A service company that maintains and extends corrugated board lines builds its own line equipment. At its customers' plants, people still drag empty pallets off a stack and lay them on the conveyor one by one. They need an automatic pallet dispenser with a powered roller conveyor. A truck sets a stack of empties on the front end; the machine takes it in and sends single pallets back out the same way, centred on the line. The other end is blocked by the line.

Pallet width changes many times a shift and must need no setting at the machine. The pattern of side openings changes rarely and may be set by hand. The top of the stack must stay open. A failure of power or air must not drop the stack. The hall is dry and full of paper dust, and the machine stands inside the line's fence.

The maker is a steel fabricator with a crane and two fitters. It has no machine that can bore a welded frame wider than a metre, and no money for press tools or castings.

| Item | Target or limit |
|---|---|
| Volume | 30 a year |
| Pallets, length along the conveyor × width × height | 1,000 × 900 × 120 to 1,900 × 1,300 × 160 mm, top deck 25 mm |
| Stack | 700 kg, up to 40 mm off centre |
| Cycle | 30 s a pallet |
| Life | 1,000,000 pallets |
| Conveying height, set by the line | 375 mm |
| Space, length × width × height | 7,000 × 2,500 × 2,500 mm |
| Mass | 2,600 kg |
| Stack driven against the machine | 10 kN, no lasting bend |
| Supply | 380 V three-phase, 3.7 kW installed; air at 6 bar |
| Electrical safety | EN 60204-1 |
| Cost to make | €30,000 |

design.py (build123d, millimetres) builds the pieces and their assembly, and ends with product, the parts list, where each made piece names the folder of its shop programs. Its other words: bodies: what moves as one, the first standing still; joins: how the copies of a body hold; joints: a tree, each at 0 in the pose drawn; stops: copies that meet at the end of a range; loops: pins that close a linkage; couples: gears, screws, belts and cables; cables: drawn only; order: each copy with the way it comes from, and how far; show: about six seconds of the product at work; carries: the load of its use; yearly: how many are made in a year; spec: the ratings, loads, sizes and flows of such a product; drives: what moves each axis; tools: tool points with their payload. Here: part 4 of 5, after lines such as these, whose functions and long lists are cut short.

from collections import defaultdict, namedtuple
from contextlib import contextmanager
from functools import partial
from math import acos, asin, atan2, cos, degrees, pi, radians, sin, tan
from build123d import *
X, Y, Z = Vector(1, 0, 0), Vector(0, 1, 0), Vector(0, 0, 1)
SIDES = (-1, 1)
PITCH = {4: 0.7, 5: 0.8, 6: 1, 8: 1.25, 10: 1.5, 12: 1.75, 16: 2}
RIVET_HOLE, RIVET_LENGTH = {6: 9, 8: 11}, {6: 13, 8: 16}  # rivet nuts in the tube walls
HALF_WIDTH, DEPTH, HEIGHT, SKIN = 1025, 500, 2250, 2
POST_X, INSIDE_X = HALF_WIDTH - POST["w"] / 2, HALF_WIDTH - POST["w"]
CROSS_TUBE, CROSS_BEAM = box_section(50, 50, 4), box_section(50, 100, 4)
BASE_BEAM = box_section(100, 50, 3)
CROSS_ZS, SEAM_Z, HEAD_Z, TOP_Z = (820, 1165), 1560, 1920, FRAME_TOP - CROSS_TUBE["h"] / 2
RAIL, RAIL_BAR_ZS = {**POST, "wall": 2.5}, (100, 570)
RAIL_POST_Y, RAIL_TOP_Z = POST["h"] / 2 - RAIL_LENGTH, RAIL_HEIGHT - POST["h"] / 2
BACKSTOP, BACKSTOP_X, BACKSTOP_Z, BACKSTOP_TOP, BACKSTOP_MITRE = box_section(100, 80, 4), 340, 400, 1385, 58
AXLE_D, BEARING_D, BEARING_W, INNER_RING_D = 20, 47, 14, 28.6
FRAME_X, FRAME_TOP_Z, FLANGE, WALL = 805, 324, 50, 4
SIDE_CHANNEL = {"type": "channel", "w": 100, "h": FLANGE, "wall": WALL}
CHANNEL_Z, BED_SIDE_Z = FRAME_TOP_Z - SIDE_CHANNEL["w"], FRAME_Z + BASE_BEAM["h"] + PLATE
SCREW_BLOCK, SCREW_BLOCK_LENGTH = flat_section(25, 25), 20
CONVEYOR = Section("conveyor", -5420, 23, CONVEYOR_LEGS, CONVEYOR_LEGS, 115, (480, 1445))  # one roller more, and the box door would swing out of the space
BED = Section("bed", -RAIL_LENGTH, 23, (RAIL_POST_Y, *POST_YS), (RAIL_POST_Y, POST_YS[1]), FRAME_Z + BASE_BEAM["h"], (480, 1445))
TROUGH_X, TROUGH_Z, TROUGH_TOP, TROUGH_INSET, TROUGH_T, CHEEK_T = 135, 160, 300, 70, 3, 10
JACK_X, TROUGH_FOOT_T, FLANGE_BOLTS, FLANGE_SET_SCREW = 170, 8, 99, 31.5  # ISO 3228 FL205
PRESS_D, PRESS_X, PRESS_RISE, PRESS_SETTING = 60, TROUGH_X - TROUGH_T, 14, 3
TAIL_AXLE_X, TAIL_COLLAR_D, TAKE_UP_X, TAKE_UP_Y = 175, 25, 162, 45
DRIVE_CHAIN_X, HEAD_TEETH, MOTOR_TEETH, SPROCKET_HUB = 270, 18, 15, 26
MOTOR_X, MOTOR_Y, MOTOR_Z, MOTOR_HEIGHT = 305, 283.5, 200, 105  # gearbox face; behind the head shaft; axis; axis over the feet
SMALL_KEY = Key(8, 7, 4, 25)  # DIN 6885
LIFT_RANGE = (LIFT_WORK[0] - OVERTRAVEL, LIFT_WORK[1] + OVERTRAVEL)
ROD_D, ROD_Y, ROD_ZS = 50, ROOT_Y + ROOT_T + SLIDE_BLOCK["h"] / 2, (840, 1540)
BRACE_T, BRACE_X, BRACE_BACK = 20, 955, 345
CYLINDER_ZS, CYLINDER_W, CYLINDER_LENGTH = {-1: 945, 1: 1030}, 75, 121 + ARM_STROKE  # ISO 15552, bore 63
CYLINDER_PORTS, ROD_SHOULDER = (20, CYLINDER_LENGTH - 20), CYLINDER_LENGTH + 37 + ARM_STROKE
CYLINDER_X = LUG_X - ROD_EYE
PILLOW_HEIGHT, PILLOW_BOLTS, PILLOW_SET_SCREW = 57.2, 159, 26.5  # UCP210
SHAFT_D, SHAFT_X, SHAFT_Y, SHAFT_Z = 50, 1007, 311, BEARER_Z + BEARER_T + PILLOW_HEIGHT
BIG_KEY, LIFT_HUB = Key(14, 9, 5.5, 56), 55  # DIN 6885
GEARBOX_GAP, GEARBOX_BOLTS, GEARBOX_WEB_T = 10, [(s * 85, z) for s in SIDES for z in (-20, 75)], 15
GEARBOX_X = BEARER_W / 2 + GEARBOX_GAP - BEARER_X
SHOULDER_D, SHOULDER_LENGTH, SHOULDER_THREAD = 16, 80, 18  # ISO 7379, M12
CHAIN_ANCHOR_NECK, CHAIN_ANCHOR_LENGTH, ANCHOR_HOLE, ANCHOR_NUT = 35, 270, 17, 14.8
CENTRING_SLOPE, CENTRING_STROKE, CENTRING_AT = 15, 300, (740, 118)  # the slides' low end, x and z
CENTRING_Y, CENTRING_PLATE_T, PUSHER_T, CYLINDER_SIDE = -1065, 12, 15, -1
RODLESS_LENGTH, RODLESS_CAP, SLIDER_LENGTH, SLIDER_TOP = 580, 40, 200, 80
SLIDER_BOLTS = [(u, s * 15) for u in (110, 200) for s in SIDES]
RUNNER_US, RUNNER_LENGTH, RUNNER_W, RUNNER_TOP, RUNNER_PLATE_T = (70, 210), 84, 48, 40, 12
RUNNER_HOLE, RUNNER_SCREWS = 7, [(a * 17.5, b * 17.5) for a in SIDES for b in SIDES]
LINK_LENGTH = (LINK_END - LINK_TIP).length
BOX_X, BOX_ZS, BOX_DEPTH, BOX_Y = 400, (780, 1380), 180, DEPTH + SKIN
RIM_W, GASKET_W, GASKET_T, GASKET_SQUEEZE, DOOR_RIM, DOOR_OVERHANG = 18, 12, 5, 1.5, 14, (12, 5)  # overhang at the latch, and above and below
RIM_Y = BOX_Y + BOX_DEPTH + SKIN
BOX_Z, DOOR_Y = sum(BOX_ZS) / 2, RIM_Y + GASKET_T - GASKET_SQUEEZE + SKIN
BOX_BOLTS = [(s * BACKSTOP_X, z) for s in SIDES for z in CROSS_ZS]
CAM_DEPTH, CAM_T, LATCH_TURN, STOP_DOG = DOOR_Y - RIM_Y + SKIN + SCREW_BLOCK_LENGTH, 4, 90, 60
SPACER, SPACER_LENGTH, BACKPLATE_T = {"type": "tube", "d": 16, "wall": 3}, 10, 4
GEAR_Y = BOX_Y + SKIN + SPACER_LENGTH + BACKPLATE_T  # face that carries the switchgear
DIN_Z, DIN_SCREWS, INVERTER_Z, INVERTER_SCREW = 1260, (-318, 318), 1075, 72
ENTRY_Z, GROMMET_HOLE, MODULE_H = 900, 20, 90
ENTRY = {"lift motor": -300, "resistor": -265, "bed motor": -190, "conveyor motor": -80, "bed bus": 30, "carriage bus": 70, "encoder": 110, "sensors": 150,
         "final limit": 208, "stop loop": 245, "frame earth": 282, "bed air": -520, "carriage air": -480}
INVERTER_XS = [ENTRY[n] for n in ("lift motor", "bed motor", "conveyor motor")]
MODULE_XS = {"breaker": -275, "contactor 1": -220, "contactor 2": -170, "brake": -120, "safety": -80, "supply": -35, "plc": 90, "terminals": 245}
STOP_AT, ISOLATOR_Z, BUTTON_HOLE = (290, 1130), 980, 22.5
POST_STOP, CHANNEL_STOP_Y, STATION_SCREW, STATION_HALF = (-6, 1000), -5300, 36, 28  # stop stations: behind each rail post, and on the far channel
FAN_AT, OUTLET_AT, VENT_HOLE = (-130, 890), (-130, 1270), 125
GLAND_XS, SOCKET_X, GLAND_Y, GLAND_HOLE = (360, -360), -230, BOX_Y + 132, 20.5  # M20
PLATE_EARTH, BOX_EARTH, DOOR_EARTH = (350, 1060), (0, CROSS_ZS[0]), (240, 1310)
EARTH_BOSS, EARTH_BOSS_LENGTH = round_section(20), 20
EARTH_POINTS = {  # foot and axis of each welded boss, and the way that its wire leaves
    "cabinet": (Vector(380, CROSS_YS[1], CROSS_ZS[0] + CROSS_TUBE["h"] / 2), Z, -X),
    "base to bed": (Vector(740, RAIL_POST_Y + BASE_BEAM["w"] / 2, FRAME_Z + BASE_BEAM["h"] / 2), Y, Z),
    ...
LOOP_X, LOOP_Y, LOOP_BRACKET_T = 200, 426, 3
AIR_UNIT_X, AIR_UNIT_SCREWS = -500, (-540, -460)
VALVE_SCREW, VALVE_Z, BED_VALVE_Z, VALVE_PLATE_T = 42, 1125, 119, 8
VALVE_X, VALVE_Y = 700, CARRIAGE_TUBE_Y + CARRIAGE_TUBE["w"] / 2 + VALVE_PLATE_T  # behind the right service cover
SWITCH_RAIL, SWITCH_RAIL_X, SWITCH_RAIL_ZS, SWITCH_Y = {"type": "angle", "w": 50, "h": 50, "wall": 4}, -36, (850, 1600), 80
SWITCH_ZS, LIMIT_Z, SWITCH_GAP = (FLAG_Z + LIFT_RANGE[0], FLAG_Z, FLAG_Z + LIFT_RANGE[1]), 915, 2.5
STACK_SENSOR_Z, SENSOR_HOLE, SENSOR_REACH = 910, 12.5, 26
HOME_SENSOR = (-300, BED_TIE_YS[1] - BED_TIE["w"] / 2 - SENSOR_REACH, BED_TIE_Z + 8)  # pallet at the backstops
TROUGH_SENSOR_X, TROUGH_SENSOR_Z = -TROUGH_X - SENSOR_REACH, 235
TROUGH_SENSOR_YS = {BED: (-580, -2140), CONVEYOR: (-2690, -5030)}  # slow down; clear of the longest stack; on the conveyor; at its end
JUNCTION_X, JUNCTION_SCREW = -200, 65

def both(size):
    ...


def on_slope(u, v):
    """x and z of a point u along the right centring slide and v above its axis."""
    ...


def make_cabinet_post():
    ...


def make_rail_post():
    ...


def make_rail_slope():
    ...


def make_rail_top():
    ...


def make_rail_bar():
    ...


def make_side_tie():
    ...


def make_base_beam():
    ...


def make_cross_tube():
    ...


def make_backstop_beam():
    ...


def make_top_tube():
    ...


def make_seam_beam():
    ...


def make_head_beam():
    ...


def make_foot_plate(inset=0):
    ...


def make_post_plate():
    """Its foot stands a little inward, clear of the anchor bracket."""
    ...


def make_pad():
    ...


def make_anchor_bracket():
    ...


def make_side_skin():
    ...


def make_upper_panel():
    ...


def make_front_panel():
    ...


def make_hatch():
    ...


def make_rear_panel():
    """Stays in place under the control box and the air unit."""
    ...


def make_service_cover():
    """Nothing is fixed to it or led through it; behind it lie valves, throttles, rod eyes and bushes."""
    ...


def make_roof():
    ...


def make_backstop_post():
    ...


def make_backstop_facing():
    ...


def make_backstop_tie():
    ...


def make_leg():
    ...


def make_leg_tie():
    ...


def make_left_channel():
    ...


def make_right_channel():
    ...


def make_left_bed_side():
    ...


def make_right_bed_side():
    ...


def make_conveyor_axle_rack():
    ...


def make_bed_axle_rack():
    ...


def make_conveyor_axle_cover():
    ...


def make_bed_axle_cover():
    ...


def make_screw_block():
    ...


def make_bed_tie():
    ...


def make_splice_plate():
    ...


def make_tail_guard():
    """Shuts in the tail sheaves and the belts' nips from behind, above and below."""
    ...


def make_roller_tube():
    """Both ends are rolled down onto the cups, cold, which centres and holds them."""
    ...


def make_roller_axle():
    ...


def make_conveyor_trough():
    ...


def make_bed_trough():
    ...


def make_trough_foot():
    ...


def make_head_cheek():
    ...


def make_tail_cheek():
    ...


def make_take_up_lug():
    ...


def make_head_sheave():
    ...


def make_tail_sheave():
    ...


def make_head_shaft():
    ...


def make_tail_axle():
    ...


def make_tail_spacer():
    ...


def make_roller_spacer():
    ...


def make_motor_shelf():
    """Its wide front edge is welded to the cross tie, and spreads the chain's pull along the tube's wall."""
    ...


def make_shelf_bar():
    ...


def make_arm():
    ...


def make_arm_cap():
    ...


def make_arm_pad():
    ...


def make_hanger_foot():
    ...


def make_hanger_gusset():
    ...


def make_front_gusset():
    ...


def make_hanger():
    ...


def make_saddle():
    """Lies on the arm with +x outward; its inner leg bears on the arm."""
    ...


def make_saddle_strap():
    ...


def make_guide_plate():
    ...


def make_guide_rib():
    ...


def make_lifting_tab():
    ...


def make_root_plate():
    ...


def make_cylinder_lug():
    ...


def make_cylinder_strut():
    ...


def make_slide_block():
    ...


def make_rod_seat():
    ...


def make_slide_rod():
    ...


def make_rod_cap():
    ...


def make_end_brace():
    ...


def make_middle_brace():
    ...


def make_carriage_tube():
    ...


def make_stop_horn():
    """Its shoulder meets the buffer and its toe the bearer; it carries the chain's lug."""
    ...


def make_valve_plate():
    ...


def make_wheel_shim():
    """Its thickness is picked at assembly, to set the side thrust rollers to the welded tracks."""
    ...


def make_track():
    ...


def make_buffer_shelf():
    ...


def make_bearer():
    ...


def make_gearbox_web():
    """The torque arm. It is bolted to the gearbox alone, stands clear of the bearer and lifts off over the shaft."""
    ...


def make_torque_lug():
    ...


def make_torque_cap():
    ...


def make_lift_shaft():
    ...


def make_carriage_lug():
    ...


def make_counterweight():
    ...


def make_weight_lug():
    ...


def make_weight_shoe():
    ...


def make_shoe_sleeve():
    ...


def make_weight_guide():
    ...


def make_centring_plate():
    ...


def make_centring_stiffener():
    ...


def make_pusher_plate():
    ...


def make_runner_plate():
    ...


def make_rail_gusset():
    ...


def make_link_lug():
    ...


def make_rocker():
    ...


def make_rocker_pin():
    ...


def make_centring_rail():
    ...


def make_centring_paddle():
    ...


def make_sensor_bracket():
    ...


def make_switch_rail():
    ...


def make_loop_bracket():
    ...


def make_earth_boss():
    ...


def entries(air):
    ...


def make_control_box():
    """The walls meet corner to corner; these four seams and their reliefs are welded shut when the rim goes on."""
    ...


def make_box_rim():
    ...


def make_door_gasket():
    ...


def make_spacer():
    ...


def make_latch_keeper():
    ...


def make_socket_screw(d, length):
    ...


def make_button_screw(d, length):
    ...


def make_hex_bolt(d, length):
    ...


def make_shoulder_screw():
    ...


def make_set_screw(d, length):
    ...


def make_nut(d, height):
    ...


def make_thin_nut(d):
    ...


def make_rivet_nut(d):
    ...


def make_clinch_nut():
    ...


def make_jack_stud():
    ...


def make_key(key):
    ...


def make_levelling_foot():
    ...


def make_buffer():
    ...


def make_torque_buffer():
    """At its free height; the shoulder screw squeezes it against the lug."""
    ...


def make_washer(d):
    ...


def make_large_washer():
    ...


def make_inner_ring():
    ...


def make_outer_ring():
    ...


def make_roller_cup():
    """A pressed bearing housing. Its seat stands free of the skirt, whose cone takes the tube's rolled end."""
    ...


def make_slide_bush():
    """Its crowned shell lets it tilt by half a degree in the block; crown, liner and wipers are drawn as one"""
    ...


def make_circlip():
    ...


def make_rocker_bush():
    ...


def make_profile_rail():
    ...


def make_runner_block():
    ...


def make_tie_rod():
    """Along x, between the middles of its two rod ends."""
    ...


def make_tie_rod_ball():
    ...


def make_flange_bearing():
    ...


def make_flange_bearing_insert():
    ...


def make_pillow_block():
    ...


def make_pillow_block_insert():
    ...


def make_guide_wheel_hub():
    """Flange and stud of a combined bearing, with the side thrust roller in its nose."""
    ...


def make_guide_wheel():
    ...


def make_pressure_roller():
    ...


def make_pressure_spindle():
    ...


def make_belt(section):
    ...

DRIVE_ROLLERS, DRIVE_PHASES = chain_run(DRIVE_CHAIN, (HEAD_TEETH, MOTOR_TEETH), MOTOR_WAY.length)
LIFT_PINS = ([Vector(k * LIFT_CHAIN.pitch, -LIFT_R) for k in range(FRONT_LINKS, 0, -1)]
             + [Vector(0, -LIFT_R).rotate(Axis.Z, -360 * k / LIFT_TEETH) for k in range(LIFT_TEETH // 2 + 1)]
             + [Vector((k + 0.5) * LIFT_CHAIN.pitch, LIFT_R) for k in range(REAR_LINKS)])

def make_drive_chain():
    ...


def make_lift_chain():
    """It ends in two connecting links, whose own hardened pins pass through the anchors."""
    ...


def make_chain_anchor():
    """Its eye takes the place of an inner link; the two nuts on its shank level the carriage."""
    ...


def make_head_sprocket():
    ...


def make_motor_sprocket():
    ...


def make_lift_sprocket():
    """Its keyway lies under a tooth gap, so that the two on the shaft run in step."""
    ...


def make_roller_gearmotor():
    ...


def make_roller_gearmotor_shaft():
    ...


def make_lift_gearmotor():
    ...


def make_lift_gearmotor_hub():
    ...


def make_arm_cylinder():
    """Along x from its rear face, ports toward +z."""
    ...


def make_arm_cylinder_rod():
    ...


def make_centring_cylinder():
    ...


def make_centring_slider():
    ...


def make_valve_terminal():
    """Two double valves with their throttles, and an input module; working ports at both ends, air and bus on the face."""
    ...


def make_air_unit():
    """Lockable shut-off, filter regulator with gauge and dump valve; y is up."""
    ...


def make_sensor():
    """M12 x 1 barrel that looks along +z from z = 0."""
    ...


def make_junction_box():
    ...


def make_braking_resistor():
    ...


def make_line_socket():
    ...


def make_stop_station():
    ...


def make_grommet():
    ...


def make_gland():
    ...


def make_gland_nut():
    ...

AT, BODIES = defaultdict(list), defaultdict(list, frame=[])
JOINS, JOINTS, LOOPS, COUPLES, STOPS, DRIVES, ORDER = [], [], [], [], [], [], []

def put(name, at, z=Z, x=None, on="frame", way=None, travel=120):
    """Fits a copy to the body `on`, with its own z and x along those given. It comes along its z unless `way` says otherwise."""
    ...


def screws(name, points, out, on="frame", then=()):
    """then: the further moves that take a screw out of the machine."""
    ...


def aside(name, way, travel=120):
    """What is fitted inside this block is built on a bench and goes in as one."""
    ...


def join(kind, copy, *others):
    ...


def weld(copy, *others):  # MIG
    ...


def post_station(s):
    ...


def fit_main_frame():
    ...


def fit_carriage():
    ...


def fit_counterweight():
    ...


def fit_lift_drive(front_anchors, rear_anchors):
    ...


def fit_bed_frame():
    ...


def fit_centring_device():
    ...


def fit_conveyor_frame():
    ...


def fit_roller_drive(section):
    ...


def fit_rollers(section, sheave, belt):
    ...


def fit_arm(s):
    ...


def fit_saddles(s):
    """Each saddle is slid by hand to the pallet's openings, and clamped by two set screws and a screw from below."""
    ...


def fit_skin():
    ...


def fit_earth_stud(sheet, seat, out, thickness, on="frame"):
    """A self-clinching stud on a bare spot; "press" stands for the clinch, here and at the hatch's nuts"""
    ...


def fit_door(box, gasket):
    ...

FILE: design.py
def fit_controls():
    put("Air service unit", (AIR_UNIT_X, BOX_Y, CROSS_ZS[1]), Y, -X)
    screws("Button screw M6x20", [(x, BOX_Y + 3, CROSS_ZS[1]) for x in AIR_UNIT_SCREWS], Y)
    with aside("control box", Y):
        box = put("Control box", (0, BOX_Y, 0))
        weld(put("Latch keeper", (SKIN + SCREW_BLOCK["w"] / 2 - BOX_X, BOX_Y + BOX_DEPTH, BOX_Z), Y), box)
        rim = weld(put("Box rim", (0, RIM_Y, 0), way=Y), box)
        gasket = join("glue", put("Door gasket", (0, RIM_Y + GASKET_T, 0), way=Y), rim)
        fit_earth_stud(box, Vector(BOX_EARTH[0], BOX_Y + SKIN, BOX_EARTH[1]), Y, SKIN)
        for name, x in zip(("Cable gland", "Cable gland", "Line socket"), (*GLAND_XS, SOCKET_X)):
            put(name, (x, GLAND_Y, BOX_ZS[0]), -Z)
            put("Gland nut", (x, GLAND_Y, BOX_ZS[0] + SKIN), travel=20)
        for x, z in entries(air=False):
            put("Cable gland", (x, BOX_Y + SKIN, z), Y, Z, travel=200)
            put("Gland nut", (x, BOX_Y, z), -Y, Z, travel=20)
    for x, z in BOX_BOLTS:
        put("Spacer", (x, BOX_Y + SKIN, z), way=Y, travel=200)
    with aside("switchgear", Y, 200):
        fit_earth_stud(put("Backplate", (0, GEAR_Y, 0)), Vector(PLATE_EARTH[0], GEAR_Y, PLATE_EARTH[1]), Y, BACKPLATE_T)
        rail = put("DIN rail", (0, GEAR_Y, DIN_Z), Y, -X)
        screws("Button screw M4x8", [(x, GEAR_Y + 1, DIN_Z) for x in DIN_SCREWS], Y)
        for name, x in zip(("Circuit breaker", "Contactor", "Contactor", "Contactor", "Safety relay", "Power supply", "PLC", "Terminal block"), MODULE_XS.values()):
            join("snap", put(name, (x, GEAR_Y, DIN_Z), Y, -X), rail)
        for name, x in zip(("Lift inverter", "Roller inverter", "Roller inverter"), INVERTER_XS):
            put(name, (x, GEAR_Y, INVERTER_Z), Y, -X)
        screws("Button screw M4x8", [(x, GEAR_Y + 4, INVERTER_Z + z) for x in INVERTER_XS for z in both(INVERTER_SCREW)], Y)
    screws("Socket screw M8x35", [(x, GEAR_Y, z) for x, z in BOX_BOLTS], Y)
    join("clamp", put("Main switch", (BOX_X, GLAND_Y, ISOLATOR_Z), X), box)
    fit_door(box, gasket)


lower_buffers = fit_main_frame()
end_braces, stop_horns, carriage_anchors = fit_carriage()
upper_buffers = fit_lift_drive(carriage_anchors, fit_counterweight())
STOPS += [{"joint": "lift", "at": LIFT_RANGE[0], "between": [end_braces[0], lower_buffers[0]]},
          {"joint": "lift", "at": LIFT_RANGE[1], "between": [stop_horns[0], upper_buffers[0]]}]
fit_bed_frame()
fit_centring_device()
fit_conveyor_frame()
for track in (CONVEYOR, BED):
    fit_rollers(track, *fit_roller_drive(track))
for hand in SIDES:
    fit_arm(hand)
fit_skin()
TABS = {s: fit_saddles(s) for s in SIDES}
fit_controls()


# ---------------------------------------------------------------- Cables and hoses

def run(d, *corners, on="frame"):
    """Points and directions along straight runs that are joined by bends of four diameters."""
    points = [Vector(c) for c in corners]
    ways = [(b - a).normalized() for a, b in zip(points, points[1:])]
    through = [[on, points[0], ways[0]]]
    for p, a, b in zip(points[1:], ways, ways[1:]):
        reach = 4 * d * tan(radians(a.get_angle(b)) / 2)
        through += [[on, p - a * reach, a], [on, p + b * reach, b]]
    return through + [[on, points[-1], ways[-1]]]


def cable(d, finish, *corners, on="frame", then=()):
    return {"d": d, "finish": finish, "through": run(d, *corners, on=on) + list(then)}


POWER, SIGNAL, AIR, WIRE, EARTH = "#c8682c plastic", "black plastic", "#2f7fd0 plastic", "#44474a plastic", "#9bb52a plastic"


def box_wiring():
    m, over, under, inverter_top = MODULE_XS, DIN_Z + MODULE_H / 2, DIN_Z - MODULE_H / 2, INVERTER_Z + 64

    def link(x0, x1, z, reach, y):
        return cable(3, WIRE, (x0, GEAR_Y + y, z), (x0, GEAR_Y + y, z + reach), (x1, GEAR_Y + y, z + reach), (x1, GEAR_Y + y, z))

    def drop(x0, x1, z, y):
        return cable(4, WIRE, (x0, GEAR_Y + y, under), (x0, GEAR_Y + y, z), (x1, GEAR_Y + y + 40, z), (x1, GEAR_Y + y + 40, inverter_top))

    def to_door(k, d, finish, start, level, *along_door):
        """The k-th lead of the slack loop beside the hinges; along_door: x and z of its corners there."""
        y0, y1 = GEAR_Y + 70 + 7 * k, DOOR_Y - 23.5 + 6 * k
        bight = ["frame", Vector(320, (y0 + y1) / 2, 1030), Vector(80, y1 - y0, 0).normalized()]
        rest = run(d, *[(x, y1, z) for x, z in ((370, 1150), (370, along_door[0][1]), *along_door)], on="box door")
        return cable(d, finish, start, (*start[:2], level), (310, y0, level), (310, y0, 1150), then=[bight, *rest])

    x, z, r, y, rail = GLAND_XS[0], ISOLATOR_Z, BUTTON_HOLE / 2, GEAR_Y + 50, m["terminals"]
    bond_x, bond_y, bond_z = BOX_EARTH[0], BOX_Y + SKIN + 3.5, BOX_EARTH[1] + 20
    return [
        cable(11, SIGNAL, (x, GLAND_Y, BOX_ZS[0] - 25), (x, GLAND_Y, z - r)),  # the site's fixed mains cable, cut short
        cable(7, WIRE, (x, GLAND_Y, z + r), (x, GLAND_Y, z + 60), (x, y, z + 60), (x, y, over + 55), (m["breaker"], y, over + 55), (m["breaker"], y, over)),
        cable(3, EARTH, (x - 7, GLAND_Y, BOX_ZS[0] + 10), (x - 7, GLAND_Y, 880), (rail + 20, GEAR_Y + 20, 960), (rail + 20, GEAR_Y + 20, under)),
        cable(3, EARTH, (PLATE_EARTH[0], GEAR_Y + 3.5, PLATE_EARTH[1] + 20), (PLATE_EARTH[0], GEAR_Y + 3.5, 1120), (rail + 30, GEAR_Y + 20, 1120), (rail + 30, GEAR_Y + 20, under)),
        cable(3, EARTH, (bond_x, bond_y, bond_z), (bond_x, bond_y, bond_z + 13), (bond_x, GEAR_Y + 20, bond_z + 13), (rail + 10, GEAR_Y + 20, bond_z + 13), (rail + 10, GEAR_Y + 20, under)),
        link(m["breaker"] + 10, m["contactor 1"] - 10, under, -20, 30),
        link(m["contactor 1"], m["contactor 2"] - 10, over, 20, 35),
        link(m["contactor 2"] + 10, m["brake"] - 10, over, 20, 35),
        link(m["breaker"] - 10, m["supply"], under, -28, 20),
        link(m["supply"] + 12, m["plc"] - 60, over, 20, 35),
        link(m["supply"] - 12, m["safety"] + 5, over, 20, 35),
        link(m["safety"] - 5, m["contactor 1"] + 12, over, 36, 15),  # the two safety channels
        link(m["safety"] - 5, m["contactor 2"], over, 28, 25),
        link(m["plc"] - 40, m["brake"] + 10, over, 36, 42),
        link(m["plc"] + 60, m["terminals"], over, 20, 35),
        link(m["breaker"] - 20, m["supply"] + 12, under, -36, 12),  # second phase to the power supply
        link(m["supply"] + 20, m["plc"] - 68, over, 26, 27),  # 0 V returns
        link(m["supply"] - 20, m["safety"] + 5, over, 26, 52),
        link(m["safety"] + 5, m["plc"] - 50, over, 42, 45),  # stop state and reset
        link(m["plc"] + 68, m["terminals"] - 15, over, 26, 27),
        *[drop(m["contactor 2"] + dx, xi, zi, 50) for dx, xi, zi in zip((-14, 0, 14), INVERTER_XS, (1190, 1172, 1190))],
        *[drop(m["plc"] - 65 + 10 * k, xi + 22, 1176 - 7 * k, 58 + 5 * k) for k, xi in enumerate(INVERTER_XS[::-1])],  # field bus
        cable(3, WIRE, (m["brake"], GEAR_Y + 20, under), (m["brake"], GEAR_Y + 20, 1170), (-135, GEAR_Y + 20, 1140), (-135, GEAR_Y + 20, 975),
              (ENTRY["lift motor"] - 20, GEAR_Y + 60, 975), (ENTRY["lift motor"] - 20, GEAR_Y + 60, INVERTER_Z - 64)),  # brake cores, into the motor cable
        link(m["safety"] - 5, m["terminals"] + 15, over, 48, 35),  # the stop loop: stations, final limit and the line's circuit, in series at the terminals
        *[cable(5, SIGNAL, (x0, GEAR_Y + dy, under), (x0, GEAR_Y + dy, 1165), (x0, GEAR_Y + 60, 1100), (x0, GEAR_Y + 60, level), (SOCKET_X + dx, GLAND_Y - 3, level),
                (SOCKET_X + dx, GLAND_Y - 3, BOX_ZS[0] + 14)) for x0, dy, dx, level in ((m["plc"], 70, -3, 828), (rail - 15, 30, 3, 820))],  # the line's bus, and its stop circuit
        to_door(1, 5, SIGNAL, (m["safety"], GEAR_Y + 70, over), over + 44, (STOP_AT[0], 1235), (STOP_AT[0], STOP_AT[1] + r)),
        to_door(2, 4, SIGNAL, (rail - 25, GEAR_Y + 35, under), 1175, (200, 1235), (200, FAN_AT[1]), (FAN_AT[0] + VENT_HOLE / 2, FAN_AT[1])),
        to_door(3, 3, EARTH, (rail + 35, GEAR_Y + 35, under), 1195, (DOOR_EARTH[0], 1235), (DOOR_EARTH[0], DOOR_EARTH[1] - 20)),
        cable(6, SIGNAL, (m["safety"], GEAR_Y + 35, under), (m["safety"], GEAR_Y + 35, 1188), (-25, GEAR_Y + 35, 1188), (-25, GEAR_Y + 35, 850),
              (GLAND_XS[1], GLAND_Y, 850), (GLAND_XS[1], GLAND_Y, 715),
              (AIR_UNIT_X - 65, BOX_Y + 33, 790), (AIR_UNIT_X - 65, BOX_Y + 33, CROSS_ZS[1] - 115)),  # dump valve
    ]

def field_cables():
    lane, bridge = 444, 1800  # against the rear cross tubes, behind all that moves; over the carriage

    def leaves(name, y):
        """From its inverter, the PLC, the terminals or the air unit through its gland or grommet to y."""
        start = (GEAR_Y + 80, INVERTER_Z - 64) if "motor" in name or name == "resistor" else (BOX_Y + 45, CROSS_ZS[1] - 99) if "air" in name else (GEAR_Y + 40, DIN_Z - MODULE_H / 2)
        return [(ENTRY[name], *start), (ENTRY[name], start[0], ENTRY_Z), (ENTRY[name], y, ENTRY_Z)]

    def down_post(name, level, stand_off, floor_y, x, z):
        """Along the rear cross tube, down the far rear post, along the base beam and up to the height z at x."""
        post_x = stand_off - INSIDE_X
        return leaves(name, lane) + [(ENTRY[name], lane, level), (post_x, lane, level), (post_x, lane, 260), (post_x, floor_y, 170),
                                     (post_x, floor_y, 85), (x, floor_y, 85), (x, floor_y, z)]

    def to_motor(section, x):
        y = section.head + MOTOR_Y + 98
        return [(x, y + 200, 242), (x, y, MOTOR_Z), (MOTOR_X + 276, y, MOTOR_Z)]

    def to_carriage(name, d, finish, side, level):
        """A hanging loop to the carriage's valve terminal."""
        x, y, port, face = VALVE_X + side * LOOP_X, LOOP_Y, VALVE_X + side * 15, VALVE_Y + 44
        loop = [["frame", Vector((x + port) / 2, y, 830), X * -side], *run(d, (port, y, 1080), (port, y, VALVE_Z), (port, face, VALVE_Z), on="carriage")]
        return cable(d, finish, *leaves(name, y), (ENTRY[name], y, level), (x, y, level), (x, y, 1050), then=loop)

    def to_bed_valves(x, y, port):
        return [(x, y, 72), (port, y, 72), (port, CENTRING_Y + 16, 72), (port, CENTRING_Y + 16, BED_VALVE_Z - 25)]

    def along_trough(k, y):
        """From the k-th sensor along the troughs' side to the bed's valve terminal."""
        way, x, z = 1 if y < CENTRING_Y else -1, -TROUGH_X - 15, 182 - 5 * k
        turn = CENTRING_Y - way * (75 + 5 * k)
        return cable(4, SIGNAL, (TROUGH_SENSOR_X, y, TROUGH_SENSOR_Z - 32), (TROUGH_SENSOR_X, y, z), (x, y + way * 60, z), (x, turn, z), *to_bed_valves(x, turn, 12 * k - 24))

    junction_y, motor_z = CROSS_BEAM["w"] + 30, SHAFT_Z - 180
    power_x, encoder_x = GEARBOX_X - 50, GEARBOX_X + 740  # from here both run free to the gearmotor, which rocks on its buffers
    ports = [(JUNCTION_X + 20 * k, junction_y, SEAM_Z - 39) for k in range(-2, 3)]
    switch_tail, photo_tail = -BRACE_T / 2 - SWITCH_GAP - 62, 62 - 36 - SKIN
    photo_y, bed_face = photo_tail + 18, CENTRING_Y + 44
    cables = [
        cable(11, POWER, *leaves("lift motor", lane), (ENTRY["lift motor"], lane, 1650), (power_x, lane, 1750), (power_x, lane, motor_z), (power_x, SHAFT_Y - 140, motor_z), (GEARBOX_X + 250, SHAFT_Y - 140, motor_z)),
        cable(6, SIGNAL, *leaves("encoder", lane), (ENTRY["encoder"], lane, 1260), (490, lane, 1640), (490, lane, motor_z), (encoder_x, lane, motor_z), (encoder_x, SHAFT_Y, motor_z), (GEARBOX_X + 685, SHAFT_Y, motor_z)),
        cable(8, SIGNAL, *leaves("sensors", lane), (ENTRY["sensors"], lane, 1240), (550, lane, 1640), (550, lane, bridge), (550, junction_y, bridge),
              (JUNCTION_X, junction_y, bridge), (JUNCTION_X, junction_y, SEAM_Z + 39)),
        cable(11, POWER, *down_post("bed motor", 810, 18, 383, 735, 242), (735, 100, 242), (773, -50, 242), (773, -1720, 242), *to_motor(BED, 773)[1:]),
        cable(11, POWER, *down_post("conveyor motor", 798, 30, 371, 715, 256), (715, 150, 256), (778, -100, 256), (778, -2700, 256), *to_motor(CONVEYOR, 740)),
        cable(7, SIGNAL, *down_post("bed bus", 788, 40, 361, 235, 170), (235, -750, 170), (235, -850, BED_VALVE_Z), (15, -850, BED_VALVE_Z), (15, bed_face, BED_VALVE_Z)),
        cable(10, SIGNAL, *down_post("bed air", 819, 6, 394, -235, 175), (-235, -750, 175), (-235, -850, BED_VALVE_Z), (-15, -850, BED_VALVE_Z), (-15, bed_face, BED_VALVE_Z)),
        to_carriage("carriage air", 8, AIR, 1, 1260),
        to_carriage("carriage bus", 6, SIGNAL, -1, 1235),
        cable(6, SIGNAL, *leaves("final limit", lane), (ENTRY["final limit"], lane, 1240), (590, lane, 1620), (590, lane, bridge + 15), (590, junction_y, bridge + 15),
              (-290, junction_y, bridge + 15), (-290, junction_y, LIMIT_Z), (switch_tail, SWITCH_Y, LIMIT_Z)),
        *[cable(4, SIGNAL, (switch_tail, SWITCH_Y, z), (port[0], SWITCH_Y, z), port) for z, port in zip(SWITCH_ZS, ports[2:])],
        *[cable(4, SIGNAL, (x, photo_tail, STACK_SENSOR_Z), (x, photo_y, STACK_SENSOR_Z), (port[0], photo_y, STACK_SENSOR_Z), (port[0], photo_y, 960), (port[0], junction_y, 1040), port)
          for x, port in zip(both(BACKSTOP_X), ports)],
        cable(4, SIGNAL, Vector(HOME_SENSOR) - Z * 32, *to_bed_valves(*HOME_SENSOR[:2], 24)),
        *[along_trough(k, y) for k, y in enumerate(TROUGH_SENSOR_YS[BED] + TROUGH_SENSOR_YS[CONVEYOR])],
        cable(7, POWER, *leaves("resistor", lane), (ENTRY["resistor"], lane, SEAM_Z - 22), (10 - JUNCTION_X - JUNCTION_SCREW, lane, SEAM_Z - 22)),
    ]

    # The stop loop: along the far side rail to its post, across to the near post, and through the far channel to the conveyor's end.
    far, near = (post_station(s) + Vector(0, 14, -STATION_HALF) for s in SIDES)
    beam_y, beam_z = RAIL_POST_Y + BASE_BEAM["w"] / 2 + 4, MOTOR_Z - MOTOR_HEIGHT + 7  # behind the base beam, over the motor shelf
    end = Vector(-FRAME_X - 14, CHANNEL_STOP_Y + STATION_HALF, CHANNEL_Z + SIDE_CHANNEL["w"] / 2)

    def down_from(station, d):
        """One of a station's two cables, down past the upper rail bar."""
        x = station.X - POST_STOP[0] - RAIL["w"] / 2 - 4
        return [station + X * d, (station.X + d, station.Y, 850), (x, station.Y + d, 720), (x, station.Y + d, 450)]

    cables += [
        cable(6, SIGNAL, *down_post("stop loop", 779, 46, 351, 0, 0)[:-3], (4 - INSIDE_X, 250, 170), (4 - INSIDE_X, far.Y + 120, 170), *down_from(far, 6)[::-1]),
        cable(6, SIGNAL, *down_from(far, -6), (4 - INSIDE_X, beam_y, 250), (4 - INSIDE_X, beam_y, beam_z), (INSIDE_X - 4, beam_y, beam_z), *down_from(near, -6)[::-1]),
        cable(6, SIGNAL, *down_from(near, 6), (INSIDE_X - 4, beam_y + 7, beam_z), (-730, beam_y + 7, beam_z), (-730, beam_y + 7, 245), (-730, -2600, 245), (-770, -2750, 245), (-770, -4800, 245),
              (-735, -4900, 240), (-735, -4970, 212), (end.X, -5080, 212), (end.X, -5180, end.Z), end),
    ]

    def earth_end(point, reach):
        foot, out, lead = EARTH_POINTS[point]
        return [foot + out * (EARTH_BOSS_LENGTH + 3.5) + lead * d for d in (20, reach)]

    cables += [
        cable(6, EARTH, *leaves("frame earth", 455), *earth_end("cabinet", 45)[::-1]),
        cable(5, EARTH, *earth_end("base to bed", 70), *earth_end("bed", 45)[::-1]),
        cable(5, EARTH, *earth_end("base to conveyor", 190), *earth_end("conveyor", 50)[::-1]),
    ]

    # The arm cylinders' hoses: the upper one's leave the terminal's inner end, the lower one's turn back from its outer end.
    y, port_y, (upper, lower) = VALVE_Y + 20, ROD_Y + 55, (CYLINDER_ZS[1], CYLINDER_ZS[-1])
    rear, front = (CYLINDER_X + x for x in CYLINDER_PORTS)
    cables += [cable(8, AIR, (VALVE_X - 72, y, VALVE_Z + dz), (x, y, VALVE_Z + dz), (x, y, upper), (x, port_y, upper), on="carriage") for x, dz in ((rear, 12), (front, -12))]
    cables += [cable(8, AIR, (VALVE_X + 72, y, VALVE_Z + dz), (VALVE_X + 122 + dz, y, VALVE_Z + dz), (VALVE_X + 122 + dz, y + dz / 2, lower), (-x, y + dz / 2, lower),
                     (-x, port_y, lower), on="carriage") for x, dz in ((rear, -12), (front, 12))]
    for s in SIDES:
        x, y, z = s * (front - 40), VALVE_Y + 8, CYLINDER_ZS[s] - s * 14
        cables.append(cable(3, SIGNAL, (VALVE_X - 60, y, VALVE_Z - s * 4), (x, y, VALVE_Z - s * 4), (x, y, z), (x, ROD_Y + 42, z), on="carriage"))

    # The centring cylinder's two hoses and its encoder's lead.
    for u, dy, dz, d, finish in ((RODLESS_LENGTH - 10, 20, 12, 6, AIR), (RODLESS_LENGTH - 30, 20, -12, 6, AIR), (RODLESS_LENGTH - 80, 6, 0, 3, SIGNAL)):
        s, (x, top) = CYLINDER_SIDE, on_slope(u, -30 if dz else -28)
        foot = x - (top - BED_VALVE_Z - dz) * tan(radians(CENTRING_SLOPE))
        cables.append(cable(d, finish, (s * (72 if dz else 60), CENTRING_Y + dy, BED_VALVE_Z + dz), (s * foot, CENTRING_Y + dy, BED_VALVE_Z + dz), (s * x, CENTRING_Y + dy, top)))
    return cables


# ---------------------------------------------------------------- Materials and bought units

GREY, ZINC, BRIGHT, BLACK = "#b6b6ae paint", "zinc steel", "steel", "blackened steel"
S235, S355, DC01, C45 = "mild steel S235", "structural steel S355", "steel DC01", "steel C45"
MADE = {
    (S235, GREY): """Cabinet post, Rail post, Rail slope, Rail top, Rail bar, Side tie, Base beam, Top tube, Seam beam, Head beam,
        Foot plate, Post plate, Pad, Anchor bracket, Backstop post, Backstop tie, Leg, Leg tie, Left channel, Right channel, Left bed side, Right bed side,
        Conveyor axle rack, Bed axle rack, Conveyor axle cover, Bed axle cover, Screw block, Bed tie, Splice plate, Conveyor trough, Bed trough,
        Trough foot, Head cheek, Tail cheek, Take-up lug, Motor shelf, Shelf bar, Arm cap, Saddle, Saddle strap, Guide plate, Guide rib, Loop bracket, Latch keeper,
        Cylinder strut, Carriage lug, Centring stiffener, Rocker pin, Earth boss,
        Cylinder lug, End brace, Middle brace, Carriage tube, Stop horn, Valve plate, Buffer shelf, Bearer, Gearbox web, Torque lug,
        Counterweight, Weight lug, Weight guide, Centring plate, Sensor bracket, Switch rail""",
    (S355, GREY): "Arm, Arm pad, Hanger, Hanger foot, Hanger gusset, Front gusset, Lifting tab, Track, Root plate, Cross tube, Backstop beam",
    (DC01, GREY): "Side skin, Upper panel, Front panel, Hatch, Rear panel, Service cover, Tail guard, Roof, Control box, Box rim, Box door",
    (S235, ZINC): "Roller tube, Slide block, Rod seat, Rod cap, Torque cap, Tail spacer, Shoe sleeve, Roller spacer, Centring rail, Rail gusset, Link lug, Rocker, Spacer, Backplate",
    (S355, ZINC): "Pusher plate, Runner plate, Centring paddle",
    (C45, ZINC): "Head sheave, Tail sheave, Tail axle",
    (C45, BLACK): "Head shaft",
    (C45, BRIGHT): "Roller axle, Lift shaft",
    ("hardened shaft steel", "chrome"): "Slide rod",
    ("stainless steel 304", "stainless steel"): "Backstop facing",
    ("galvanised steel DX51D", ZINC): "Wheel shim",
    ("acetal (POM)", "white plastic"): "Weight shoe",
}


def thread(d, start, along, length, male=False, pitch=None):
    return {"male": male, "d": d, "pitch": pitch or PITCH[d], "from": Vector(start), "to": Vector(start) + along * length}


def unit(name, finish, grams, material="steel", threads=()):
    return {"bought": name, "finish": finish, "material": material, "grams": grams, **({"threads": list(threads)} if threads else {})}


STANDARDS = {"Socket screw": "ISO4762", "Button screw": "ISO7380", "Hex bolt": "ISO4017", "Thread lock bolt": "ISO4017", "Set screw": "ISO4026",
             "Thread lock screw": "ISO4762", "Thread lock set screw": "ISO4026", "Nut": "ISO4032", "Clinch nut": "CLINCH", "Earth stud": "STUD",
             "Washer": "ISO7089", "Thin nut": "ISO4035", "Sensor nut": "ISO4035"}
GREEN, HOUSING, CASE = "#262e24 paint", "#3d5a4c paint", "#c9cbc8 plastic"
ROLLER_MOTOR = "helical geared motor 0.75 kW 380 V 1400 rpm, 20:1, 95 N m, foot-mounted"
LIFT_MOTOR = "parallel-shaft geared motor 2.2 kW 380 V 1400 rpm, 100:1, 1350 N m, hollow shaft 50, with 28 N m brake and encoder"
ARM_CYLINDER = "pneumatic cylinder ISO 15552, bore 63, stroke 400, cushioned, with swivel flange, rod eye, pilot checks and analogue position sensor"
CENTRING_CYLINDER = "rodless pneumatic cylinder, bore 40, stroke 300, with floating driver and position encoder"
FLANGE_UNIT, PILLOW_UNIT = "flange bearing unit ISO 3228 FL205, bore 25, for two M10 bolts 99 apart", "pillow block bearing UCP210"
GUIDE_WHEEL, PRESSURE_ROLLER = "combined bearing 4.056 on flange plate", "idler roller 60 x 250 on sealed ball bearings (2RS), spindle tapped M8"
BALL_BEARING = "sealed deep groove ball bearing 6204-2RS, 20 x 47 x 14, greased for life"
PROFILE_GUIDE, TIE_ROD = "profile rail guide size 25, 580 long, with two sealed blocks", f"tie rod with two rod ends M10 and their spacers, set to {LINK_LENGTH:.0f} between centres"
FLAT_BELT = "flat belt 25 x 2.5, polyester core of 18 N/mm at 1 %, NBR on both faces, spliced endless in place"
HINGE, LATCH = "weld-on flag hinge 80 x 12", "quarter-turn latch 22 mm with square key, detent and clamp ring"
BARREL_THREAD = [thread(12, (0, 0, 0), -Z, 50, True, 1)]
BOUGHT = {
    **{name: {"bought": f"{STANDARDS[name.rpartition(' ')[0]]} {name.rpartition(' ')[2]}", "finish": BLACK if "Socket" in name or "Set" in name or "screw M8" in name else ZINC}
       for name in AT if name.rpartition(" ")[0] in STANDARDS},
    **{f"Rivet nut M{d}": unit(f"knurled rivet nut M{d}, small countersunk head", ZINC, grams, threads=[thread(d, (0, 0, -RIVET_LENGTH[d]), Z, d + 1)])
       for d, grams in ((6, 3), (8, 5))},
    "Hinge box leaf": unit(HINGE, GREY, 78),
    "Hinge door leaf": unit(HINGE, GREY, 60),
    "Latch housing": unit(LATCH, "chrome", 55, "zinc"),
    "Latch spindle": unit(LATCH, "chrome", 25, "zinc", [thread(6, (0, 0, 0.5 - CAM_DEPTH - CAM_T), Z, 14.5)]),
    "Latch cam": unit("cam tongue 42 for a quarter-turn latch", ZINC, 26),
    "Jack stud": {"bought": "ROD M16x100", "finish": ZINC},
    "Bearing inner ring": {"bought": BALL_BEARING, "finish": BRIGHT, "material": "steel"},
    "Bearing outer ring": {"bought": BALL_BEARING, "finish": BRIGHT, "material": "steel"},
    "Large washer M10": unit("large washer ISO 7093 10.5 x 30 x 2.5", ZINC, 12),
    "Circlip 75": {**unit("circlip DIN 471 75 x 2.5", BLACK, 28, "spring steel"), "flexible": True},
    "Roller cup": unit("pressed-steel roller bearing housing for 6204 and tube 70 x 2", ZINC, 120),
    "Slide bush": unit("self-aligning linear plain bearing 50 x 75 x 100, self-lubricating PTFE liner, with two wipers", "aluminium", 600, "aluminium"),
    "Rocker bush": unit("wrapped bush ISO 3547 20 x 23 x 20, PTFE-lined", "bronze", 15),
    "Profile rail": unit(PROFILE_GUIDE, BRIGHT, 1860),
    "Runner block": unit(PROFILE_GUIDE, BRIGHT, 560, threads=[thread(6, (a, b, RUNNER_TOP), -Z, 9) for a, b in RUNNER_SCREWS]),
    "Tie rod": unit(TIE_ROD, ZINC, 640),
    "Tie rod ball": unit(TIE_ROD, BRIGHT, 17),
    "Chain anchor": unit("chain anchor bolt for 16B-1, M16 x 235, class 8.8", BLACK, 520,
                         threads=[thread(16, (0, 0, -CHAIN_ANCHOR_LENGTH), Z, CHAIN_ANCHOR_LENGTH - CHAIN_ANCHOR_NECK - 10, True)]),
    "Key 8x7": unit("parallel key DIN 6885 A 8x7x25", BRIGHT, 10),
    "Key 14x9": unit("parallel key DIN 6885 A 14x9x56", BRIGHT, 52),
    "Levelling foot": unit("levelling foot M16 x 100, base 84", ZINC, 690, threads=[thread(16, (0, 0, 120), -Z, 90, True)]),
    "Buffer": unit("rubber buffer 40 x 30 with M10 stud", "black rubber", 70, "rubber NR", [thread(10, (0, 0, 0), -Z, 12, True)]),
    "Torque buffer": unit("elastomer buffer ISO 10069-1 63 x 17 x 32, polyurethane 90 Shore A", "#c9a227 rubber", 110, "rubber PU"),
    "Thread lock shoulder screw": unit("shoulder screw ISO 7379 16 x 80, M12, class 12.9", BLACK, 175, threads=[thread(12, (0, 0, -SHOULDER_LENGTH), -Z, SHOULDER_THREAD, True)]),
    "Flange bearing": unit(FLANGE_UNIT, HOUSING, 520, "cast iron"),
    "Flange bearing insert": unit(FLANGE_UNIT, BRIGHT, 110, threads=[thread(6, (17, 0, FLANGE_SET_SCREW), -X, 4.5)]),
    "Pillow block": unit(PILLOW_UNIT, HOUSING, 2300, "cast iron"),
    "Pillow block insert": unit(PILLOW_UNIT, BRIGHT, 470, threads=[thread(8, (31.5, 0, PILLOW_SET_SCREW), -X, 6.5)]),
    "Guide wheel hub": unit(GUIDE_WHEEL, BLACK, 1300),
    "Guide wheel": unit(GUIDE_WHEEL, BRIGHT, 560),
    "Pressure roller": unit(PRESSURE_ROLLER, ZINC, 820),
    "Pressure spindle": unit(PRESSURE_ROLLER, ZINC, 360, threads=[thread(8, (0, 0, s * PRESS_X), Z * -s, 16) for s in SIDES]),
    "Conveyor belt": unit(f"{FLAT_BELT}, 6000 long", "black rubber", 420, "rubber NBR"),
    "Bed belt": unit(f"{FLAT_BELT}, 6000 long", "black rubber", 420, "rubber NBR"),
    "Drive chain": unit(f"roller chain 08B-1, {len(DRIVE_ROLLERS)} links", BLACK, 550),
    "Lift chain": unit(f"roller chain 16B-1, {len(LIFT_PINS) - 1} links, of which two are connecting links", BLACK, 2000),
    "Head sprocket": unit("sprocket 08B-1, 18 teeth, bore 25 with keyway", BLACK, 420, threads=[thread(8, (-0.7 * SPROCKET_HUB, 0, -24), Z, 11.5)]),
    "Motor sprocket": unit("sprocket 08B-1, 15 teeth, bore 25 with keyway", BLACK, 320, threads=[thread(8, (0.7 * SPROCKET_HUB, 0, -23), Z, 10.5)]),
    "Lift sprocket": unit("sprocket 16B-1, 17 teeth, bore 50 with keyway", BLACK, 2600, threads=[thread(8, (-0.7 * LIFT_HUB, 0, -40), Z, 15)]),
    "Roller gearmotor": unit(ROLLER_MOTOR, GREEN, 21000, "cast iron"),
    "Roller gearmotor shaft": unit(ROLLER_MOTOR, BRIGHT, 510),
    "Lift gearmotor": unit(LIFT_MOTOR, HOUSING, 72000, "cast iron", [thread(12, (0, y, z), X, 24) for y, z in GEARBOX_BOLTS]),
    "Lift gearmotor hub": unit(LIFT_MOTOR, BRIGHT, 3400, threads=[thread(8, (200, 0, -45), Z, 20)]),
    "Arm cylinder": unit(ARM_CYLINDER, "aluminium", 3400, "aluminium"),
    "Arm cylinder rod": unit(ARM_CYLINDER, "chrome", 1700),
    "Centring cylinder": unit(CENTRING_CYLINDER, "aluminium", 4800, "aluminium"),
    "Centring slider": unit(CENTRING_CYLINDER, "aluminium", 1200, "aluminium", [thread(8, (u, v, SLIDER_TOP), -Z, 15) for u, v in SLIDER_BOLTS]),
    "Valve terminal": unit("valve terminal 24 V 4 W, two 5/3 solenoid valves with exhaust throttles, six digital and two analogue inputs", CASE, 550, "aluminium"),
    "Air service unit": unit("air service unit G3/8 with lockable shut-off, filter regulator and 24 V 2 W dump valve", CASE, 1400, "aluminium"),
    "Height switch": unit("inductive proximity switch M12, non-flush, range 4 mm, 24 V", "chrome", 30, "brass", BARREL_THREAD),
    "Final limit switch": unit("fail-safe inductive switch M12, non-flush, range 4 mm, 24 V, two safety outputs", "#e0b420 plastic", 30, "brass", BARREL_THREAD),
    "Photo sensor": unit("diffuse photo sensor M12, 24 V", "black plastic", 30, "brass", BARREL_THREAD),
    "Sensor junction box": unit("sensor junction box, five M12 sockets", "#e0b420 plastic", 220, "PA6"),
    "DIN rail": unit("top-hat rail 35 x 7.5", ZINC, 230),
    "Circuit breaker": unit("circuit breaker 3-pole 16 A 400 V", CASE, 350, "PA6"),
    "Contactor": unit("contactor 18 A 400 V, coil 24 V", "#3a3d40 plastic", 480, "PA6"),
    "Safety relay": unit("two-channel safety relay 24 V", "#e0b420 plastic", 190, "PA6"),
    "Power supply": unit("power supply 380 V to 24 V 5 A", "aluminium", 650, "aluminium"),
    "PLC": unit("PLC 24 V, 24 inputs, 16 outputs, counter and field bus", "#55595e plastic", 650, "PC-ABS"),
    "Terminal block": unit("terminal block row with earth terminals", CASE, 200, "PA6"),
    "Lift inverter": unit("inverter 380 V 2.2 kW with brake chopper", "#3a3d40 plastic", 1500, "PC-ABS"),
    "Braking resistor": unit("braking resistor 250 ohm 150 W, aluminium case", "aluminium", 450, "aluminium"),
    "Roller inverter": unit("inverter 380 V 0.75 kW", "#3a3d40 plastic", 1100, "PC-ABS"),
    "Line socket": unit("keyed panel socket M23, 19-pole, 24 V, thread M20 x 1.5", "chrome", 60, "brass", [thread(20, (0, 0, 0), -Z, 14, True, 1.5)]),
    "Emergency stop station": unit("emergency stop button in a slim housing, 24 V, two break contacts, two M12 plugs", "#c0281e plastic", 65, "PA6"),
    "Filter fan": unit("snap-in filter fan 24 V 5 W, 55 m3/h", CASE, 450, "ABS"),
    "Outlet filter": unit("snap-in outlet filter", CASE, 170, "ABS"),
    "Emergency stop button": unit("emergency stop button 22 mm, two break contacts, with clamp ring", "#c0281e plastic", 70, "PA6"),
    "Main switch": unit("lockable main switch 3-pole 25 A 400 V, with clamp ring", "#c0281e plastic", 180, "PA6"),
    "Door gasket": unit("self-adhesive EPDM foam strip 12 x 5", "black rubber", 25, "foam"),
    "Grommet": unit("rubber grommet 20 x 12", "black rubber", 2, "rubber EPDM"),
    "Cable gland": unit("cable gland M20 x 1.5", CASE, 12, "PA6", [thread(20, (0, 0, 0), -Z, 10, True, 1.5)]),
    "Gland nut": unit("gland lock nut M20 x 1.5", CASE, 2, "PA6", [thread(20, (0, 0, 0), Z, 5, pitch=1.5)]),
    "Earth lug": unit("ring terminal M6 for the earth wire", "copper", 2, "copper"),
}
PIECES = {**{name: {"folder": name.lower().replace(" ", "_").replace("-", "_"), "material": material, "finish": finish}
             for (material, finish), names in MADE.items() for name in map(str.strip, names.split(","))}, **BOUGHT}
PIECES["Roller tube"]["set"] = True
PIECES["Tail axle"]["threads"] = [thread(8, (AXLE_D / 2, 0, z), -X, AXLE_D) for z in both(TAKE_UP_X)]


def copies(name, piece):
    return [place * piece for place in AT[name]]


if __name__ == "__main__":
    assembly = Compound(children=[
        *copies("Cabinet post", make_cabinet_post()),  # Cabinet post
        *copies("Side tie", make_side_tie()),  # Side tie
        *copies("Rail bar", make_rail_bar()),  # Rail bar
        *copies("Rail post", make_rail_post()),  # Rail post
        *copies("Rail top", make_rail_top()),  # Rail top
        *copies("Rail slope", make_rail_slope()),  # Rail slope
        *copies("Post plate", make_post_plate()),  # Post plate
        *copies("Track", make_track()),  # Track
        *copies("Buffer shelf", make_buffer_shelf()),  # Buffer shelf
        *copies("Weight guide", make_weight_guide()),  # Weight guide
        *copies("Side skin", make_side_skin()),  # Side skin
        *copies("Base beam", make_base_beam()),  # Base beam
        *copies("Pad", make_pad()),  # Pad
        *copies("Foot plate", make_foot_plate()),  # Foot plate
        *copies("Shelf bar", make_shelf_bar()),  # Shelf bar
        *copies("Motor shelf", make_motor_shelf()),  # Motor shelf
        *copies("Cross tube", make_cross_tube()),  # Cross tube
        *copies("Backstop beam", make_backstop_beam()),  # Backstop beam
        *copies("Earth boss", make_earth_boss()),  # Earth boss
        *copies("Seam beam", make_seam_beam()),  # Seam beam
        *copies("Head beam", make_head_beam()),  # Head beam
        *copies("Top tube", make_top_tube()),  # Top tube
        *copies("Switch rail", make_switch_rail()),  # Switch rail
        *copies("Loop bracket", make_loop_bracket()),  # Loop bracket
        *copies("Levelling foot", make_levelling_foot()),  # Levelling foot
        *copies("Thin nut M16", make_thin_nut(16)),  # Thin nut M16
        *copies("Rivet nut M6", make_rivet_nut(6)),  # Rivet nut M6
        *copies("Rivet nut M8", make_rivet_nut(8)),  # Rivet nut M8
        *copies("Cable gland", make_gland()),  # Cable gland
        *copies("Gland nut", make_gland_nut()),  # Gland nut
        *copies("Braking resistor", make_braking_resistor()),  # Braking resistor
        *copies("Button screw M4x8", make_button_screw(4, 8)),  # Button screw M4x8
        *copies("Anchor bracket", make_anchor_bracket()),  # Anchor bracket
        *copies("Hex bolt M8x25", make_hex_bolt(8, 25)),  # Hex bolt M8x25
        *copies("Height switch", make_sensor()),  # Height switch
        *copies("Final limit switch", make_sensor()),  # Final limit switch
        *copies("Emergency stop station", make_stop_station()),  # Emergency stop station
        *copies("Sensor nut M12x1", make_thin_nut(12)),  # Sensor nut M12x1
        *copies("Sensor junction box", make_junction_box()),  # Sensor junction box
        *copies("Buffer", make_buffer()),  # Buffer
        *copies("Socket screw M8x35", make_socket_screw(8, 35)),  # Socket screw M8x35
        *copies("Middle brace", make_middle_brace()),  # Middle brace
        *copies("Valve plate", make_valve_plate()),  # Valve plate
        *copies("Carriage tube", make_carriage_tube()),  # Carriage tube
        *copies("End brace", make_end_brace()),  # End brace
        *copies("Stop horn", make_stop_horn()),  # Stop horn
        *copies("Carriage lug", make_carriage_lug()),  # Carriage lug
        *copies("Cylinder strut", make_cylinder_strut()),  # Cylinder strut
        *copies("Hanger foot", make_hanger_foot()),  # Hanger foot
        *copies("Hanger", make_hanger()),  # Hanger
        *copies("Hanger gusset", make_hanger_gusset()),  # Hanger gusset
        *copies("Front gusset", make_front_gusset()),  # Front gusset
        *copies("Root plate", make_root_plate()),  # Root plate
        *copies("Cylinder lug", make_cylinder_lug()),  # Cylinder lug
        *copies("Slide block", make_slide_block()),  # Slide block
        *copies("Slide bush", make_slide_bush()),  # Slide bush
        *copies("Circlip 75", make_circlip()),  # Circlip 75
        *copies("Socket screw M10x100", make_socket_screw(10, 100)),  # Socket screw M10x100
        *copies("Slide rod", make_slide_rod()),  # Slide rod
        *copies("Rod seat", make_rod_seat()),  # Rod seat
        *copies("Washer M10", make_washer(10)),  # Washer M10
        *copies("Hex bolt M10x35", make_hex_bolt(10, 35)),  # Hex bolt M10x35
        *copies("Rod cap", make_rod_cap()),  # Rod cap
        *copies("Hex bolt M12x30", make_hex_bolt(12, 30)),  # Hex bolt M12x30
        *copies("Arm cylinder", make_arm_cylinder()),  # Arm cylinder
        *copies("Arm cylinder rod", make_arm_cylinder_rod()),  # Arm cylinder rod
        *copies("Wheel shim", make_wheel_shim()),  # Wheel shim
        *copies("Guide wheel hub", make_guide_wheel_hub()),  # Guide wheel hub
        *copies("Guide wheel", make_guide_wheel()),  # Guide wheel
        *copies("Hex bolt M10x25", make_hex_bolt(10, 25)),  # Hex bolt M10x25
        *copies("Chain anchor", make_chain_anchor()),  # Chain anchor
        *copies("Nut M16", make_nut(16, ANCHOR_NUT)),  # Nut M16
        *copies("Valve terminal", make_valve_terminal()),  # Valve terminal
        *copies("Socket screw M6x40", make_socket_screw(6, 40)),  # Socket screw M6x40
        *copies("Counterweight", make_counterweight()),  # Counterweight
        *copies("Weight lug", make_weight_lug()),  # Weight lug
        *copies("Weight shoe", make_weight_shoe()),  # Weight shoe
        *copies("Shoe sleeve", make_shoe_sleeve()),  # Shoe sleeve
        *copies("Washer M8", make_washer(8)),  # Washer M8
        *copies("Socket screw M8x45", make_socket_screw(8, 45)),  # Socket screw M8x45
        *copies("Bearer", make_bearer()),  # Bearer
        *copies("Gearbox web", make_gearbox_web()),  # Gearbox web
        *copies("Torque lug", make_torque_lug()),  # Torque lug
        *copies("Hex bolt M12x35", make_hex_bolt(12, 35)),  # Hex bolt M12x35
        *copies("Torque buffer", make_torque_buffer()),  # Torque buffer
        *copies("Torque cap", make_torque_cap()),  # Torque cap
        *copies("Thread lock shoulder screw", make_shoulder_screw()),  # Thread lock shoulder screw
        *copies("Hex bolt M10x30", make_hex_bolt(10, 30)),  # Hex bolt M10x30
        *copies("Lift shaft", make_lift_shaft()),  # Lift shaft
        *copies("Key 14x9", make_key(BIG_KEY)),  # Key 14x9
        *copies("Lift gearmotor", make_lift_gearmotor()),  # Lift gearmotor
        *copies("Lift gearmotor hub", make_lift_gearmotor_hub()),  # Lift gearmotor hub
        *copies("Pillow block", make_pillow_block()),  # Pillow block
        *copies("Pillow block insert", make_pillow_block_insert()),  # Pillow block insert
        *copies("Set screw M8x8", make_set_screw(8, 8)),  # Set screw M8x8
        *copies("Lift sprocket", make_lift_sprocket()),  # Lift sprocket
        *copies("Thread lock set screw M8x10", make_set_screw(8, 10)),  # Thread lock set screw M8x10
        *copies("Hex bolt M16x40", make_hex_bolt(16, 40)),  # Hex bolt M16x40
        *copies("Lift chain", make_lift_chain()),  # Lift chain
        *copies("Centring plate", make_centring_plate()),  # Centring plate
        *copies("Centring stiffener", make_centring_stiffener()),  # Centring stiffener
        *copies("Sensor bracket", make_sensor_bracket()),  # Sensor bracket
        *copies("Left bed side", make_left_bed_side()),  # Left bed side
        *copies("Right bed side", make_right_bed_side()),  # Right bed side
        *copies("Bed tie", make_bed_tie()),  # Bed tie
        *copies("Bed axle rack", make_bed_axle_rack()),  # Bed axle rack
        *copies("Screw block", make_screw_block()),  # Screw block
        *copies("Socket screw M10x20", make_socket_screw(10, 20)),  # Socket screw M10x20
        *copies("Photo sensor", make_sensor()),  # Photo sensor
        *copies("Centring cylinder", make_centring_cylinder()),  # Centring cylinder
        *copies("Centring slider", make_centring_slider()),  # Centring slider
        *copies("Socket screw M8x80", make_socket_screw(8, 80)),  # Socket screw M8x80
        *copies("Centring rail", make_centring_rail()),  # Centring rail
        *copies("Pusher plate", make_pusher_plate()),  # Pusher plate
        *copies("Centring paddle", make_centring_paddle()),  # Centring paddle
        *copies("Profile rail", make_profile_rail()),  # Profile rail
        *copies("Runner block", make_runner_block()),  # Runner block
        *copies("Runner plate", make_runner_plate()),  # Runner plate
        *copies("Socket screw M6x20", make_socket_screw(6, 20)),  # Socket screw M6x20
        *copies("Rail gusset", make_rail_gusset()),  # Rail gusset
        *copies("Link lug", make_link_lug()),  # Link lug
        *copies("Rocker pin", make_rocker_pin()),  # Rocker pin
        *copies("Rocker", make_rocker()),  # Rocker
        *copies("Rocker bush", make_rocker_bush()),  # Rocker bush
        *copies("Large washer M10", make_large_washer()),  # Large washer M10
        *copies("Thread lock bolt M10x16", make_hex_bolt(10, 16)),  # Thread lock bolt M10x16
        *copies("Tie rod", make_tie_rod()),  # Tie rod

        *copies("Tie rod ball", make_tie_rod_ball()),  # Tie rod ball
        *copies("Thread lock bolt M10x30", make_hex_bolt(10, 30)),  # Thread lock bolt M10x30
        *copies("Leg tie", make_leg_tie()),  # Leg tie
        *copies("Leg", make_leg()),  # Leg
        *copies("Left channel", make_left_channel()),  # Left channel
        *copies("Conveyor axle rack", make_conveyor_axle_rack()),  # Conveyor axle rack
        *copies("Right channel", make_right_channel()),  # Right channel
        *copies("Splice plate", make_splice_plate()),  # Splice plate
        *copies("Hex bolt M10x16", make_hex_bolt(10, 16)),  # Hex bolt M10x16
        *copies("Jack stud", make_jack_stud()),  # Jack stud
        *copies("Conveyor trough", make_conveyor_trough()),  # Conveyor trough
        *copies("Head cheek", make_head_cheek()),  # Head cheek
        *copies("Tail cheek", make_tail_cheek()),  # Tail cheek
        *copies("Trough foot", make_trough_foot()),  # Trough foot
        *copies("Take-up lug", make_take_up_lug()),  # Take-up lug
        *copies("Head shaft", make_head_shaft()),  # Head shaft
        *copies("Key 8x7", make_key(SMALL_KEY)),  # Key 8x7
        *copies("Head sheave", make_head_sheave()),  # Head sheave
        *copies("Flange bearing", make_flange_bearing()),  # Flange bearing
        *copies("Flange bearing insert", make_flange_bearing_insert()),  # Flange bearing insert
        *copies("Set screw M6x6", make_set_screw(6, 6)),  # Set screw M6x6
        *copies("Head sprocket", make_head_sprocket()),  # Head sprocket
        *copies("Tail axle", make_tail_axle()),  # Tail axle
        *copies("Tail sheave", make_tail_sheave()),  # Tail sheave
        *copies("Bearing inner ring", make_inner_ring()),  # Bearing inner ring
        *copies("Bearing outer ring", make_outer_ring()),  # Bearing outer ring
        *copies("Tail spacer", make_tail_spacer()),  # Tail spacer
        *copies("Thin nut M8", make_thin_nut(8)),  # Thin nut M8
        *copies("Hex bolt M8x80", make_hex_bolt(8, 80)),  # Hex bolt M8x80
        *copies("Pressure spindle", make_pressure_spindle()),  # Pressure spindle
        *copies("Pressure roller", make_pressure_roller()),  # Pressure roller
        *copies("Thread lock bolt M8x16", make_hex_bolt(8, 16)),  # Thread lock bolt M8x16
        *copies("Conveyor belt", make_belt(CONVEYOR)),  # Conveyor belt
        *copies("Roller gearmotor", make_roller_gearmotor()),  # Roller gearmotor
        *copies("Roller gearmotor shaft", make_roller_gearmotor_shaft()),  # Roller gearmotor shaft
        *copies("Motor sprocket", make_motor_sprocket()),  # Motor sprocket
        *copies("Drive chain", make_drive_chain()),  # Drive chain
        *copies("Roller tube", make_roller_tube()),  # Roller tube
        *copies("Roller cup", make_roller_cup()),  # Roller cup
        *copies("Roller axle", make_roller_axle()),  # Roller axle
        *copies("Roller spacer", make_roller_spacer()),  # Roller spacer
        *copies("Conveyor axle cover", make_conveyor_axle_cover()),  # Conveyor axle cover
        *copies("Button screw M8x16", make_button_screw(8, 16)),  # Button screw M8x16
        *copies("Bed trough", make_bed_trough()),  # Bed trough
        *copies("Bed belt", make_belt(BED)),  # Bed belt
        *copies("Bed axle cover", make_bed_axle_cover()),  # Bed axle cover
        *copies("Arm", make_arm()),  # Arm
        *copies("Arm cap", make_arm_cap()),  # Arm cap
        *copies("Arm pad", make_arm_pad()),  # Arm pad
        *copies("Socket screw M12x30", make_socket_screw(12, 30)),  # Socket screw M12x30
        *copies("Front panel", make_front_panel()),  # Front panel
        *copies("Clinch nut M4", make_clinch_nut()),  # Clinch nut M4
        *copies("Upper panel", make_upper_panel()),  # Upper panel
        *copies("Button screw M6x16", make_button_screw(6, 16)),  # Button screw M6x16
        *copies("Hatch", make_hatch()),  # Hatch
        *copies("Backstop tie", make_backstop_tie()),  # Backstop tie
        *copies("Backstop post", make_backstop_post()),  # Backstop post
        *copies("Backstop facing", make_backstop_facing()),  # Backstop facing
        *copies("Socket screw M8x25", make_socket_screw(8, 25)),  # Socket screw M8x25
        *copies("Rear panel", make_rear_panel()),  # Rear panel
        *copies("Service cover", make_service_cover()),  # Service cover
        *copies("Tail guard", make_tail_guard()),  # Tail guard
        *copies("Grommet", make_grommet()),  # Grommet
        *copies("Roof", make_roof()),  # Roof
        *copies("Saddle", make_saddle()),  # Saddle
        *copies("Saddle strap", make_saddle_strap()),  # Saddle strap
        *copies("Lifting tab", make_lifting_tab()),  # Lifting tab
        *copies("Guide rib", make_guide_rib()),  # Guide rib
        *copies("Guide plate", make_guide_plate()),  # Guide plate
        *copies("Thread lock screw M8x10", make_socket_screw(8, 10)),  # Thread lock screw M8x10
        *copies("Air service unit", make_air_unit()),  # Air service unit
        *copies("Button screw M6x20", make_button_screw(6, 20)),  # Button screw M6x20
        *copies("Control box", make_control_box()),  # Control box
        *copies("Latch keeper", make_latch_keeper()),  # Latch keeper
        *copies("Box rim", make_box_rim()),  # Box rim
        *copies("Door gasket", make_door_gasket()),  # Door gasket
        *copies("Line socket", make_line_socket()),  # Line socket
        *copies("Spacer", make_spacer()),  # Spacer
